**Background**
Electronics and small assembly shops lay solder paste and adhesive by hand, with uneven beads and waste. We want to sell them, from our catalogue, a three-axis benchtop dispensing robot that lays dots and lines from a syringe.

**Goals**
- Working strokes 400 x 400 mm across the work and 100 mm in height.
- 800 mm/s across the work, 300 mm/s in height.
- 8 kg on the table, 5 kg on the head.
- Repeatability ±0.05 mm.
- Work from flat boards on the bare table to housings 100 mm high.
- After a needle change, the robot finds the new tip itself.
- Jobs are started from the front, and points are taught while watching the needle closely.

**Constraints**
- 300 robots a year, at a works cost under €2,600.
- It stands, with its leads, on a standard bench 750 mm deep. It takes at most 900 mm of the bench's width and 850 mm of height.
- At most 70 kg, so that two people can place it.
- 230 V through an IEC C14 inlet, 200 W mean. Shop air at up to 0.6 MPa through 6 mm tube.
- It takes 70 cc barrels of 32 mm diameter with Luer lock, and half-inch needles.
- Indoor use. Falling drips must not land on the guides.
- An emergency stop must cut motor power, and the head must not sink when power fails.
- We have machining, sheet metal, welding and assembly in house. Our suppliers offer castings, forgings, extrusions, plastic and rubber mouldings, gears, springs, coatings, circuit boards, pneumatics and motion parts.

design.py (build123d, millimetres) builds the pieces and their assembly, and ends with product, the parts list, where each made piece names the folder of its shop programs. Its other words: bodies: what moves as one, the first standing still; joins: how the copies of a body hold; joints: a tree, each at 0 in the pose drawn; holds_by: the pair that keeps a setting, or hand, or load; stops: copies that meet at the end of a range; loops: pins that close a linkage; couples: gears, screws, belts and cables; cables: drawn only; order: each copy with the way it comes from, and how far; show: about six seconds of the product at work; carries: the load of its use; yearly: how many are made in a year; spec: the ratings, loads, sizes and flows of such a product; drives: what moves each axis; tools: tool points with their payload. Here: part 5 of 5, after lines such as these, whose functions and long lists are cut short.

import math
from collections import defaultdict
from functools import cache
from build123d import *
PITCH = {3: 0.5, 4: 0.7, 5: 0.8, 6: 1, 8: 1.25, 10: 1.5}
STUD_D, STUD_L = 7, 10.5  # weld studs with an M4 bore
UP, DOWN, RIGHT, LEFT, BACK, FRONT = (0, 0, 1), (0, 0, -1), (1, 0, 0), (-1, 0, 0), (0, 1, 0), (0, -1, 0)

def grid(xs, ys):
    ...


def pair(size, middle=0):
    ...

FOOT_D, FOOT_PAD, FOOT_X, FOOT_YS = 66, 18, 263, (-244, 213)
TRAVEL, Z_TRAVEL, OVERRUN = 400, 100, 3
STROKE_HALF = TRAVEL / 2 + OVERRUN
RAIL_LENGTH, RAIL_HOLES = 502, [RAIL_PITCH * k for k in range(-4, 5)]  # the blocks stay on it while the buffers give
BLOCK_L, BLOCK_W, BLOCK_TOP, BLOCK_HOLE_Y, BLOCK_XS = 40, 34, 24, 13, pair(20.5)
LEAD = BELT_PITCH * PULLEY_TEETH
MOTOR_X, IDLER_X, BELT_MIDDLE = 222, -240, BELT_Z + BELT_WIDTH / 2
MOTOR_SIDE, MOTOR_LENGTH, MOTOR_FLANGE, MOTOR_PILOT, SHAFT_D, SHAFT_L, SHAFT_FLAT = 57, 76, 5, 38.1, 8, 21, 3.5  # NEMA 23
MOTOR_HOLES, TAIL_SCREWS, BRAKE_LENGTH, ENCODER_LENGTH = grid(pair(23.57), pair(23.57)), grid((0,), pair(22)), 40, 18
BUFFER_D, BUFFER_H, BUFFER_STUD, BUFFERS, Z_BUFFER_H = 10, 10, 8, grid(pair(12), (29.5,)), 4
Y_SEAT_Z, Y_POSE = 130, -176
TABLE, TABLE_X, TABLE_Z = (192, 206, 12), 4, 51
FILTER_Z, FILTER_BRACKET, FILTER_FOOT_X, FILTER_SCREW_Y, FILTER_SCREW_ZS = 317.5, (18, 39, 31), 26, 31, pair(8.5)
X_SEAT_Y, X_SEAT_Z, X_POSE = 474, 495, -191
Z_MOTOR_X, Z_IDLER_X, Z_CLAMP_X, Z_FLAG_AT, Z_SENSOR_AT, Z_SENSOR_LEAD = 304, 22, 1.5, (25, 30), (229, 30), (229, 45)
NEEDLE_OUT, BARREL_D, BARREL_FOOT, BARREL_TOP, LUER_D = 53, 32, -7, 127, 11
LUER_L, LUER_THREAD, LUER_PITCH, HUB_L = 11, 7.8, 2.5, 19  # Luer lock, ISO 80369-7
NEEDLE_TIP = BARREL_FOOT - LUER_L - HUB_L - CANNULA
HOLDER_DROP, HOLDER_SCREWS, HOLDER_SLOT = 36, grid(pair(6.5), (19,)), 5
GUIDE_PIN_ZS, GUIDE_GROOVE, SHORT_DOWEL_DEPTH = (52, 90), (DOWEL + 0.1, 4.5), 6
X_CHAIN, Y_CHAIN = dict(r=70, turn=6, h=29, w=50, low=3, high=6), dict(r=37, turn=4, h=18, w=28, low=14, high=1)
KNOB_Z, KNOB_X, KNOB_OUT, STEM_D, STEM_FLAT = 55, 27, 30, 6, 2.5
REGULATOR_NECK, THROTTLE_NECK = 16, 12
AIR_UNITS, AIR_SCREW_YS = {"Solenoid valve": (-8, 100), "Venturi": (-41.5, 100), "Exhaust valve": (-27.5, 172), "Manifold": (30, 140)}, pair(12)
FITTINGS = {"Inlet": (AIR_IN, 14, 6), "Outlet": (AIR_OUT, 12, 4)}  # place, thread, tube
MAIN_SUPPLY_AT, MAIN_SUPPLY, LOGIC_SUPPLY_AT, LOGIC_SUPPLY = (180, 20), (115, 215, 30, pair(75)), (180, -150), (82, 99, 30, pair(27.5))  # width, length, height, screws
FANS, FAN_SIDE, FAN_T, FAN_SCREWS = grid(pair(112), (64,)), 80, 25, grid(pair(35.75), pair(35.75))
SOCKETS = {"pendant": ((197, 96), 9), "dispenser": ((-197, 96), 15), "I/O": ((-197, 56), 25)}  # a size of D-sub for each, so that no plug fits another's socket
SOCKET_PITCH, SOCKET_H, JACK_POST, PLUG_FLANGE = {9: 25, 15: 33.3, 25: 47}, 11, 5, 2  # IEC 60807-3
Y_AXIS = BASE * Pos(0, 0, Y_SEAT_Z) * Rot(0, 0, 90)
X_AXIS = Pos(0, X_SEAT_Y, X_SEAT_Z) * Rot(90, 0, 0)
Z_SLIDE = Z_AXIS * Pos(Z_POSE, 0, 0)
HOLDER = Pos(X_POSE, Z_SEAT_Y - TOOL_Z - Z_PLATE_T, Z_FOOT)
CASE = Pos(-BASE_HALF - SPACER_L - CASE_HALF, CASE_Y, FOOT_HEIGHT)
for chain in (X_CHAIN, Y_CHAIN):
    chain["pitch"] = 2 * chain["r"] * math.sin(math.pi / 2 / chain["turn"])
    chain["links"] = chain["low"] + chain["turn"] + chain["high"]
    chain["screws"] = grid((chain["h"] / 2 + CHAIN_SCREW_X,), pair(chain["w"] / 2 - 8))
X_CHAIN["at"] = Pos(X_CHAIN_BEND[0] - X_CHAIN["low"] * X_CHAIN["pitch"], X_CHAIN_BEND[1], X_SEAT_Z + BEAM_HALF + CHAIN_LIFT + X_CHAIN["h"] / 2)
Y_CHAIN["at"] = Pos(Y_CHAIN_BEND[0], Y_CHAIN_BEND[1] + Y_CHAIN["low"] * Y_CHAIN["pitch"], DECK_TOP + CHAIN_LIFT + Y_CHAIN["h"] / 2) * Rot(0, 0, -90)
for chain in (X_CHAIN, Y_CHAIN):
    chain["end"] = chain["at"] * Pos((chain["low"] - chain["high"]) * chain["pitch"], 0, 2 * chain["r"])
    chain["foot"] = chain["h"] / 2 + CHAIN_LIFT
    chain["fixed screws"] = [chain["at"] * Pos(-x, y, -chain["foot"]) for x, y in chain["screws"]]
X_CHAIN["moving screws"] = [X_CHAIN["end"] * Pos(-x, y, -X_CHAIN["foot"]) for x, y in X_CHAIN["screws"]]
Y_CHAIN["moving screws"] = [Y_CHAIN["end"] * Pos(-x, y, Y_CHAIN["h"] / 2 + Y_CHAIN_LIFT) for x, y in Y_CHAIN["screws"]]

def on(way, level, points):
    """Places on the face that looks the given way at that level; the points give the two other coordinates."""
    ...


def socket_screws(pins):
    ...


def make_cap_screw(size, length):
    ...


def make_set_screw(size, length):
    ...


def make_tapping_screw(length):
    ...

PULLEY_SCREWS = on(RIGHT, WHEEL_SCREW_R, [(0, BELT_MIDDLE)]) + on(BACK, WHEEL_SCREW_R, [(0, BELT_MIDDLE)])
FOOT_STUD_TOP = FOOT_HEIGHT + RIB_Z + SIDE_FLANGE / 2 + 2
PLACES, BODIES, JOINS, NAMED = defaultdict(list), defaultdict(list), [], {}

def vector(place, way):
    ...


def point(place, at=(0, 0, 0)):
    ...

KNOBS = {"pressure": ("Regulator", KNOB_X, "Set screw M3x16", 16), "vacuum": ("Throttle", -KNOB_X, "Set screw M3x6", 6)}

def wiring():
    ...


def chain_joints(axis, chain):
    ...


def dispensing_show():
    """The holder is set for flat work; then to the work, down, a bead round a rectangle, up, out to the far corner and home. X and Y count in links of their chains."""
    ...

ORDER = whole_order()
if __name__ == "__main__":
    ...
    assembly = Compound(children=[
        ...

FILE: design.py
        *[at * make_cap_screw(5, 16) for at in PLACES["Screw M5x16"]],  # Screw M5x16
        *[at * make_cap_screw(5, 20) for at in PLACES["Screw M5x20"]],  # Screw M5x20
        *[at * make_cap_screw(5, 25) for at in PLACES["Screw M5x25"]],  # Screw M5x25
        *[at * make_cap_screw(5, 30) for at in PLACES["Screw M5x30"]],  # Screw M5x30
        *[at * make_cap_screw(5, 45) for at in PLACES["Screw M5x45"]],  # Screw M5x45
        *[at * make_cap_screw(6, 25) for at in PLACES["Screw M6x25"]],  # Screw M6x25
        *[at * make_cap_screw(6, 50) for at in PLACES["Screw M6x50"]],  # Screw M6x50
        *[at * make_cap_screw(8, 35) for at in PLACES["Screw M8x35"]],  # Screw M8x35
        *[at * make_set_screw(3, 6) for at in PLACES["Set screw M3x6"]],  # Set screw M3x6
        *[at * make_set_screw(3, 16) for at in PLACES["Set screw M3x16"]],  # Set screw M3x16
        *[at * make_set_screw(4, 4) for at in PLACES["Set screw M4x4"]],  # Set screw M4x4
        *[at * make_tapping_screw(9.5) for at in PLACES["Tapping screw 9.5"]],  # Tapping screw 9.5
    ])

ALUMINIUM, PROFILE, SOFT_ALUMINIUM, STEEL = "aluminium 6061-T6", "aluminium 6063-T6", "aluminium 5052-H32", "steel DC01"
DARK, WHITE, LIGHT, BLACK, SILVER = "#4b4b4d paint", "#f1f1f1 paint", "#d9d9d9 paint", "black paint", "aluminium"
MADE = {
    (PROFILE, DARK): ["Right side beam", "Left side beam", "Right column", "Left column", "X beam"],
    (PROFILE, BLACK): ["Y bed"],
    (PROFILE, SILVER): ["Y cover", "X strip", "Motor plate"],
    (PROFILE, LIGHT): ["Z strip"],
    (ALUMINIUM, DARK): ["Rear plate", "Column cap"],
    (ALUMINIUM, WHITE): ["Corner post"],
    (ALUMINIUM, "#6b7082 paint"): ["Calibrator housing"],
    (ALUMINIUM, "#97978f paint"): ["Pressure knob"],
    (ALUMINIUM, BLACK): ["Vacuum knob", "X end block", "Z carriage", "Z foot block", "Z head block"],
    (ALUMINIUM, SILVER): ["Front plate", "Y end plate", "Y saddle", "Table", "Calibrator shelf", "X saddle", "Back plate", "Z spine", "Z bridge", "Tool cheek", "Tool plate", "Syringe holder", "Barrel ring",
                          "Belt clamp", "Spacer", "Motor spacer"],
    (SOFT_ALUMINIUM, LIGHT): ["Left hood", "Right hood", "Hood lid"],
    (STEEL, DARK): ["Right deck", "Left deck", "Bottom plate", "Rear panel", "Right column cover", "Left column cover", "Beam cover", "Holster", "Y chain bracket", "Controller chassis", "Controller cover", "Controller back"],
    (STEEL, WHITE): ["Console", "Right console cheek", "Left console cheek"],
    (STEEL, LIGHT): ["Hood back"],
    (STEEL, BLACK): ["X chain bracket"],
    (STEEL, "zinc steel"): ["Home flag", "Separator bracket"],
    ("mild steel S235", "zinc steel"): ["Clamp plate"],
    ("alloy steel 42CrMo4", "blackened steel"): ["Idler pin"],
    ("PC", "#555555 plastic"): ["Keypad panel"],
    ("PC", "black plastic"): ["Display frame"],
    ("ABS", "#565658 plastic"): ["Controller front"],
    ("ABS", "#808080 plastic"): ["Pendant front", "Pendant back"],
    ("silicone", "#c8c8c8 rubber"): ["Key mat"],
    ("silicone", "#353535 rubber"): ["Timer key mat"],
    ("FR4", "green"): ["Motion board", "Keypad board", "Timer board"],
}


def thread(male, d, start, end, pitch=None):
    return {"male": male, "d": d, "pitch": pitch or PITCH[d], "from": list(start), "to": list(end)}


def tapped(d, places, depth):
    return [thread(False, d, point(p), point(p, (0, 0, -depth))) for p in places]


def bought(name, material, finish, grams=None, threads=None):
    return {"bought": name, "material": material, "finish": finish, **({"grams": grams} if grams else {}), **({"threads": threads} if threads else {})}


GUIDE, Z_GUIDE = f"linear ball guide 15, rail {RAIL_LENGTH} with two short blocks", "linear ball guide 15, rail 192 with two short blocks"
MOTOR, DOUBLE_MOTOR = (f"stepper motor NEMA 23, 76 long, 2 N m, 3 A, keyed socket, flange tapped M4, {shaft} with two flats" for shaft in ("shaft 8 x 21", "double shaft 8 x 21 and 14"))
IDLER = "toothed idler HTD 3M, 20 teeth, 15 wide, on two ball bearings, bore 5"
REGULATOR, THROTTLE = "relieving air regulator 0.05 to 0.6 MPa, panel type, with gauge port and friction spindle", "needle throttle, panel type, with friction spindle"
BLOCK_THREADS = tapped(4, on(UP, BLOCK_TOP, grid((0,), pair(BLOCK_HOLE_Y))), 6.5)
MOTOR_THREADS = tapped(4, on(UP, 0, MOTOR_HOLES), MOTOR_FLANGE)
AIR_THREADS = tapped(3, on(DOWN, 0, grid((0,), AIR_SCREW_YS)), 6)
supply_threads = lambda size: tapped(3, on(DOWN, 0, grid((0,), size[3])), 4)
neck = lambda d, start, end: [thread(True, d, (0, 0, start), (0, 0, end), 1)]
nut = lambda d, height: [thread(False, d, (0, 0, 0), (0, 0, height), 1)]
BOUGHT = {
    "Long rail": bought(GUIDE, "steel", "steel", 630),
    "Guide block": bought(GUIDE, "steel", "steel", 90, BLOCK_THREADS),
    "Short rail": bought(Z_GUIDE, "steel", "steel", 240),
    "Z guide block": bought(Z_GUIDE, "steel", "steel", 90, BLOCK_THREADS),
    "Motor": bought(MOTOR, "steel", "black paint", 820, MOTOR_THREADS),
    "Motor rotor": bought(MOTOR, "steel", "steel", 280),
    "Double-shaft motor": bought(DOUBLE_MOTOR, "steel", "black paint", 820, MOTOR_THREADS + tapped(3, on(DOWN, -MOTOR_LENGTH, TAIL_SCREWS), 7)),
    "Double-shaft motor rotor": bought(DOUBLE_MOTOR, "steel", "steel", 290),
    "Brake": bought("spring-applied brake 57, 2 N m, 24 V 6 W, keyed socket", "steel", "zinc steel", 450),
    "Encoder": bought("incremental encoder, 2500 lines, 5 V, keyed socket", "plastic", "black plastic", 60),
    "Pulley": bought("timing pulley HTD 3M, 20 teeth, 15 wide, bore 8, without hub", "aluminium", SILVER, 11, tapped(4, PULLEY_SCREWS, 3.5)),
    "Idler": bought(IDLER, "aluminium", SILVER, 14),
    "Idler core": bought(IDLER, "steel", "steel", 3),
    "Long belt": bought(f"timing belt HTD {2 * (MOTOR_X - IDLER_X) + LEAD}-3M-15", "rubber", "black rubber"),
    "Short belt": bought(f"timing belt HTD {2 * (Z_MOTOR_X - Z_IDLER_X) + LEAD}-3M-15", "rubber", "black rubber"),
    "E-clip": {"bought": "DIN6799 4"},
    "Washer M4": {"bought": "ISO7089 M4"},
    "Washer M5": {"bought": "ISO7089 M5"},
    **{f"Dowel 4x{length}": {"bought": f"ISO2338 4x{length}"} for length in (10, 16, 24)},
    "Standoff M3x4": {"bought": "STANDOFF M3x4"},
    "Standoff M3x10": {"bought": "STANDOFF M3x10"},
    "Clinch nut M3": {"bought": "CLINCH M3"},
    "Clinch nut M4": {"bought": "CLINCH M4"},
    "Insert": {"bought": "INSERT M3x3"},
    "O-ring": {"bought": "ORING 25x2.5"},
    "Weld stud": bought("weld stud with M4 bore, 7 x 10.5, unplated", "mild steel S235", "steel", None, tapped(4, on(UP, STUD_L, [(0, 0)]), 8)),
    "Home sensor": bought("slotted optical sensor, 5 mm gap, 24 V, keyed socket", "plastic", "black plastic", 3),
    "Buffer": bought("polyurethane buffer 10 x 10, 90 Shore A, with M4 stud", "rubber", "black rubber", None, [thread(True, 4, (0, 0, 0), (0, 0, -BUFFER_STUD))]),
    "Z buffer": bought("rubber buffer 10 x 4 with M3 stud", "rubber", "black rubber", None, [thread(True, 3, (0, 0, 0), (0, 0, -5))]),
    "Harness coupler": bought("coupler frame with keyed 4-, 3- and 2-pole latching pairs, 8 A", "PA6", "white plastic", 20),
    "Foot": bought("levelling foot 66, stud M10 with a locking patch", "steel", "black plastic", 130, [thread(True, 10, (0, 0, FOOT_PAD + 8), (0, 0, FOOT_STUD_TOP))]),  # its pad is nylon on rubber
    "Grommet": bought("grommet 10 for 1.5 sheet", "rubber", "black rubber"),
    "Sealing grommet": bought("sealing grommet 10 for 1.5 sheet and a 4 mm cable", "rubber", "black rubber"),
    "Wide grommet": bought("grommet 16 for 1.5 sheet", "rubber", "black rubber"),
    "Cord grip": bought("cord grip grommet 10 for a 5 mm cord", "rubber", "black rubber"),
    **{f"{axis} chain {part}": bought(f"cable chain {c['h']} x {c['w']}, R{c['r']}: {part}", "PA6", "#2b2b2b plastic") for axis, c in (("X", X_CHAIN), ("Y", Y_CHAIN)) for part in ("link", "fixed end", "moving end")},
    "Barrel": bought("dispensing barrel 70 cc, Luer lock", "PP", "#ececf2 plastic", None, [thread(False, LUER_THREAD, (0, 0, -LUER_L), (0, 0, -4), LUER_PITCH)]),
    "Piston": bought("wiper piston for a 70 cc barrel", "HDPE", "white plastic"),
    "Barrel cap": bought("bayonet barrel adapter with 4 mm air port, 0.7 MPa", "acetal", "#9a9a9a plastic"),
    "Needle": bought("dispensing needle 18 gauge x 1/2 inch, Luer lock", "PP", "#a8a8a8 plastic", None, [thread(True, LUER_THREAD, (0, 0, 6), (0, 0, 0), LUER_PITCH)]),  # its tube is stainless
    "Thumb screw": bought("knurled screw M4 x 16, head 16", "stainless steel", "stainless steel", None, [thread(True, 4, (0, 0, 0), (0, 0, -16))]),
    "Long thumb screw": bought("knurled screw M4 x 20, tall head", "stainless steel", "stainless steel", None, [thread(True, 4, (0, 0, 0), (0, 0, -20))]),
    "Light barrier": bought("two-axis ring light barrier, 24 V", "plastic", "black plastic", 70),
    "Display": bought("TFT display module 3.2 inch, SPI, 5 V", "glass", "#e6eefa plastic", 35),
    "Timer display": bought("LCD module 2.8 inch, SPI, 5 V", "glass", "#8f92f0 plastic", 30),
    "Start button": bought("stainless push button 22, 2 NO, 24 V", "stainless steel", "stainless steel", 35, neck(22, 0, -18)),
    "Stop button": bought("emergency stop button 22, latching, 2 NC, 24 V", "plastic", "#d80f14 plastic", 40, neck(22, 0, -16)),
    "Button nut": bought("panel nut M22 x 1", "brass", "nickel", None, nut(22, 3)),
    "Stepper driver": bought("stepper driver 20 to 80 V, 4.2 A peak, with encoder input and ready output", "aluminium", "black paint", 280),
    "Motor supply": bought("enclosed power supply 230 V to 48 V, 350 W, with inrush limiter and DC OK contact", "aluminium", SILVER, 760, supply_threads(MAIN_SUPPLY)),
    "Logic supply": bought("enclosed power supply 230 V to 24 V, 50 W", "aluminium", SILVER, 230, supply_threads(LOGIC_SUPPLY)),
    "Stop relay": bought("relay with force-guided contacts, 2 NO and 1 NC, 250 V 8 A, coil 24 V, on a flanged socket", "plastic", "#d99a2b plastic", 75),
    "Safety relay": bought("two-channel safety relay 24 V with monitored reset, instant contacts and contacts delayed by 0.5 s", "plastic", "#e6c619 plastic", 280),
    "Regen clamp": bought("shunt regulator for a 48 V rail, clamps at 53 V, 400 W peak, 25 W mean, with four outlets", "aluminium", SILVER, 120),
    "Mains filter": bought("mains filter 250 V 6 A", "steel", "zinc steel", 110),
    "Earth tag": bought("ring terminal M4 for the earth wire", "brass", "brass"),
    "Toothed washer": bought("toothed lock washer DIN 6798 A 4.3", "spring steel", "zinc steel"),
    "Fan": bought("fan 80 x 25, 24 V 2 W", "plastic", "black plastic", 70, tapped(4, on(DOWN, 0, FAN_SCREWS), FAN_T)),
    "Mains inlet": bought("mains inlet IEC C14 with switch and fuse T4A, 250 V", "plastic", "black plastic", 35),
    "Inlet boot": bought("insulating boot for a mains inlet", "rubber", "black rubber"),
    **{f"Socket {pins}": bought(f"D-sub {pins} panel connector", "steel", "zinc steel", pins + 1, tapped(3, on(DOWN, 0, socket_screws(pins)), 4)) for _, pins in SOCKETS.values()},
    **{f"Plug {pins}": bought(f"D-sub {pins} cable plug with hood", "plastic", "#6a6a6a plastic", pins + 6) for pins in (9, 15)},
    "Jack post": bought("D-sub jack post M3", "brass", "nickel", None, [thread(True, 3, (0, 0, 0), (0, 0, -5)), *tapped(3, on(UP, JACK_POST, [(0, 0)]), JACK_POST - 0.5)]),
    "Regulator": bought(REGULATOR, "aluminium", SILVER, 95, neck(REGULATOR_NECK, 0, 13)),
    "Regulator stem": bought(REGULATOR, "brass", "brass"),
    "Regulator nut": bought("panel nut M16 x 1", "brass", "nickel", None, nut(REGULATOR_NECK, 4)),
    "Throttle": bought(THROTTLE, "brass", "nickel", 60, neck(THROTTLE_NECK, 0, 13)),
    "Throttle stem": bought(THROTTLE, "brass", "brass"),
    "Throttle nut": bought("panel nut M12 x 1, tall", "brass", "nickel", None, nut(THROTTLE_NECK, 13)),
    "Solenoid valve": bought("3/2 solenoid valve, 24 V 3 W, 0.7 MPa", "aluminium", SILVER, 90, AIR_THREADS),
    "Venturi": bought("vacuum ejector, nozzle 0.5", "aluminium", SILVER, 45, AIR_THREADS),
    "Exhaust valve": bought("tee with exhaust check valve and silencer, bore 4, opens at 2 kPa, 4 mm push-in ports", "aluminium", SILVER, 70, AIR_THREADS),
    "Manifold": bought("air manifold, one 6 mm and two 4 mm push-in ports", "aluminium", SILVER, 45, AIR_THREADS),
    **{name + " fitting": bought(f"bulkhead push-in fitting for {tube} mm tube, M{d} x 1", "brass", "nickel", None, neck(d, 0, -14)) for name, (_, d, tube) in FITTINGS.items()},
    **{name + " nut": bought(f"panel nut M{d} x 1", "brass", "nickel", None, nut(d, 4)) for name, (_, d, _) in FITTINGS.items()},
    "Water separator": bought("air filter and water separator, 1 MPa, 6 mm ports", "aluminium", SILVER, 110, tapped(3, on(LEFT, -15, grid((FILTER_SCREW_Y - 21,), FILTER_SCREW_ZS)), 7)),
}
STANDARDS = {"Screw": "ISO4762 ", "Button screw": "ISO7380 ", "Countersunk screw": "ISO10642 ", "Set screw": "ISO4026 ", "Tapping screw": "TAPPING 2.9x"}
SCREWS = {name: {"bought": STANDARDS[kind] + size} for name in PLACES for kind, _, size in [name.rpartition(" ")] if kind in STANDARDS}

AXES = {  # frame, fixed body, moving body, range between the buffers, the ends, speed
    "Y": (Y_AXIS * Pos(Y_POSE, 0, 0), "frame", "table", (-STROKE_HALF - Y_POSE, STROKE_HALF - Y_POSE), ("Y front end", "Y rear end"), 800),
    "X": (X_AXIS * Pos(X_POSE, 0, 0), "frame", "X carriage", (-STROKE_HALF - X_POSE, STROKE_HALF - X_POSE), ("X left end", "X right end"), 800),
    "Z": (Z_SLIDE, "X carriage", "Z slide", (-Z_TRAVEL - OVERRUN, OVERRUN), ("Z foot", "Z head"), 300),
}
RUNNING_TORQUE = {800: 0.9, 300: 1.2}  # N m that a motor gives at so many mm a second, on 48 V
HOLDING_TORQUE, PITCH_RADIUS = 2.0, LEAD / math.tau / 1000

product = {
    "name": "Benchtop dispensing robot",
    "yearly": 300,
    "pieces": {**{name: {"folder": name.lower().replace(" ", "_"), "material": material, "finish": finish} for (material, finish), names in MADE.items() for name in names}, **BOUGHT, **SCREWS},
    "bodies": dict(BODIES),
    "joins": JOINS,
    "joints": [
        *({"name": axis, "type": "slide", "on": fixed, "moves": moving, "at": point(frame, (0, 0, BLOCK_TOP)), "axis": vector(frame, RIGHT), "range": list(ends)} for axis, (frame, fixed, moving, ends, _, _) in AXES.items()),
        *({"name": f"{axis} {wheel}", "type": "hinge", "on": sizes[1], "moves": f"{axis} {wheel}", "at": point(NAMED[axis, place], (0, 0, BELT_MIDDLE)), "axis": vector(sizes[0], UP)}
          for axis, sizes in AXES.items() for wheel, place in (("rotor", "motor at"), ("idler", "idler at"))),
        {"name": "holder", "type": "slide", "on": "Z slide", "moves": "holder", "at": point(HOLDER, (0, 0, GUIDE_PIN_ZS[0])), "axis": list(UP), "range": [-HOLDER_DROP, 0],
         "holds_by": [NAMED["holder washer"], NAMED["holder"]]},
        # Each knob's spindle makes several turns between stops inside its valve
        *({"name": name, "type": "hinge", "on": "frame", "moves": name + " knob", "at": point(CASE, (x, 0, KNOB_Z)), "axis": list(BACK), "holds_by": NAMED[name]} for name, (_, x, _, _) in KNOBS.items()),
        *chain_joints("X", X_CHAIN),
        *chain_joints("Y", Y_CHAIN),
    ],
    "stops": [{"joint": axis, "at": at, "between": [NAMED[axis, "carriage"], NAMED[end, "buffer"]]} for axis, sizes in AXES.items() for at, end in zip(sizes[3], sizes[4])]
             + [{"joint": "holder", "at": at, "between": [pin, NAMED["tool plate"]]} for at, pin in zip((-HOLDER_DROP, 0), NAMED["guide pins"])],
    "loops": [{"between": [f"{axis} link {chain['links']}", AXES[axis][2]], "at": point(chain["end"]), "axis": vector(chain["end"], FRONT)} for axis, chain in (("X", X_CHAIN), ("Y", Y_CHAIN))],
    "couples": [
        *({"follows": f"{axis} rotor", "drive": axis, "ratio": 360 / LEAD, "between": [NAMED[axis, "pulley"], NAMED[axis, "clamp"]], "belt": NAMED[axis, "belt"]} for axis in AXES),
        *({"follows": f"{axis} idler", "drive": f"{axis} rotor", "between": [NAMED[axis, "idler"], NAMED[axis, "pulley"]], "belt": NAMED[axis, "belt"]} for axis in AXES),
    ],
    "drives": [{"joint": axis, "by": NAMED[axis, "motor"], "rated": round(RUNNING_TORQUE[sizes[5]] / PITCH_RADIUS), "peak": round(HOLDING_TORQUE / PITCH_RADIUS), "speed": sizes[5], "brake": axis == "Z"} for axis, sizes in AXES.items()],
    "tools": [{"on": "Tool plate-1", "at": point(HOLDER, (0, -NEEDLE_OUT, NEEDLE_TIP)), "payload_kg": 5}, {"on": "Table-1", "at": point(Y_AXIS, (Y_POSE + TABLE_X, 0, TABLE_Z + TABLE[2])), "payload_kg": 8}],
    # Rails: 230 V 2.2 A at most from the fused and switched inlet, through the filter, to both supplies, in cables of three cores; that of the motors passes the contacts of both stop relays.
    #   Earth has its own screw in the bottom plate; from a second screw there, frame, both decks, rear panel and console each have their own lead.
    #   48 V 7.3 A from the motor supply, through the regen clamp, to the three stepper drivers (4.2 A peak; motors 3 A a phase). All three axes at rated force and speed take 260 W;
    #   braking gives back 150 W at most, which the clamp burns at 53 V, well under the drivers' 80 V.
    #   24 V 2.1 A from the logic supply to the motion board, which has a 2 A fuse and makes 5 V 1 A for itself, the drivers' inputs, the keypad and the pendant.
    # Y motor and its encoder: the right driver, two cables in the base. X motor: the middle driver, up the left column and along the beam.
    # Z motor: the left driver, up the left column to the coupler and through the X chain; its brake (24 V 0.25 A) comes the same way from the board's brake output.
    #   The brake is open only while the safety relay, the motor supply's DC OK contact and the ready outputs of all three drivers are closed.
    # Home sensors (24 V): the board's three home inputs, a lead each. Calibrator: two inputs, through the Y chain. These and the outside inputs all end in optocouplers.
    # Stop button: both closed contacts go to the safety relay. Its instant contact drops the brake and the air valve, and tells the board to ramp X and Y down (0.11 s, 44 mm);
    #   0.5 s later it drops both stop relays, which cut the motor supply. It starts again only by the left button's second contact, and only if neither relay has welded.
    # Start buttons, keypad and pendant (5 V, RS-232), fans (24 V), I/O and dispensing controller (24 V and the shot signal): a plug on the board for each.
    # Air: separator, manifold, regulator, solenoid valve, hose, barrel. When the valve drops, the barrel blows off through the exhaust valve; throttle and venturi, fed by the
    #   manifold, then suck there and leave a slight vacuum. The timer board's sensor reads the regulator's gauge port.
    "cables": wiring(),
    "order": ORDER,
    "show": dispensing_show(),
    "carries": [{"on": ["Table-1"], "newtons": 80}, {"on": ["Tool plate-1"], "newtons": 50}],
    "spec": {"grams": 60000, "size": [None, None, 760], "volts": 230, "watts": 200, "mates": [["Motor plate-1", "NEMA 23"]],
             "flows": [{"of": "adhesive", "bar": 6, "in": point(HOLDER, (0, -NEEDLE_OUT, 40)), "out": point(HOLDER, (0, -NEEDLE_OUT, NEEDLE_TIP + 1)), "bore": 0.8}]},
}
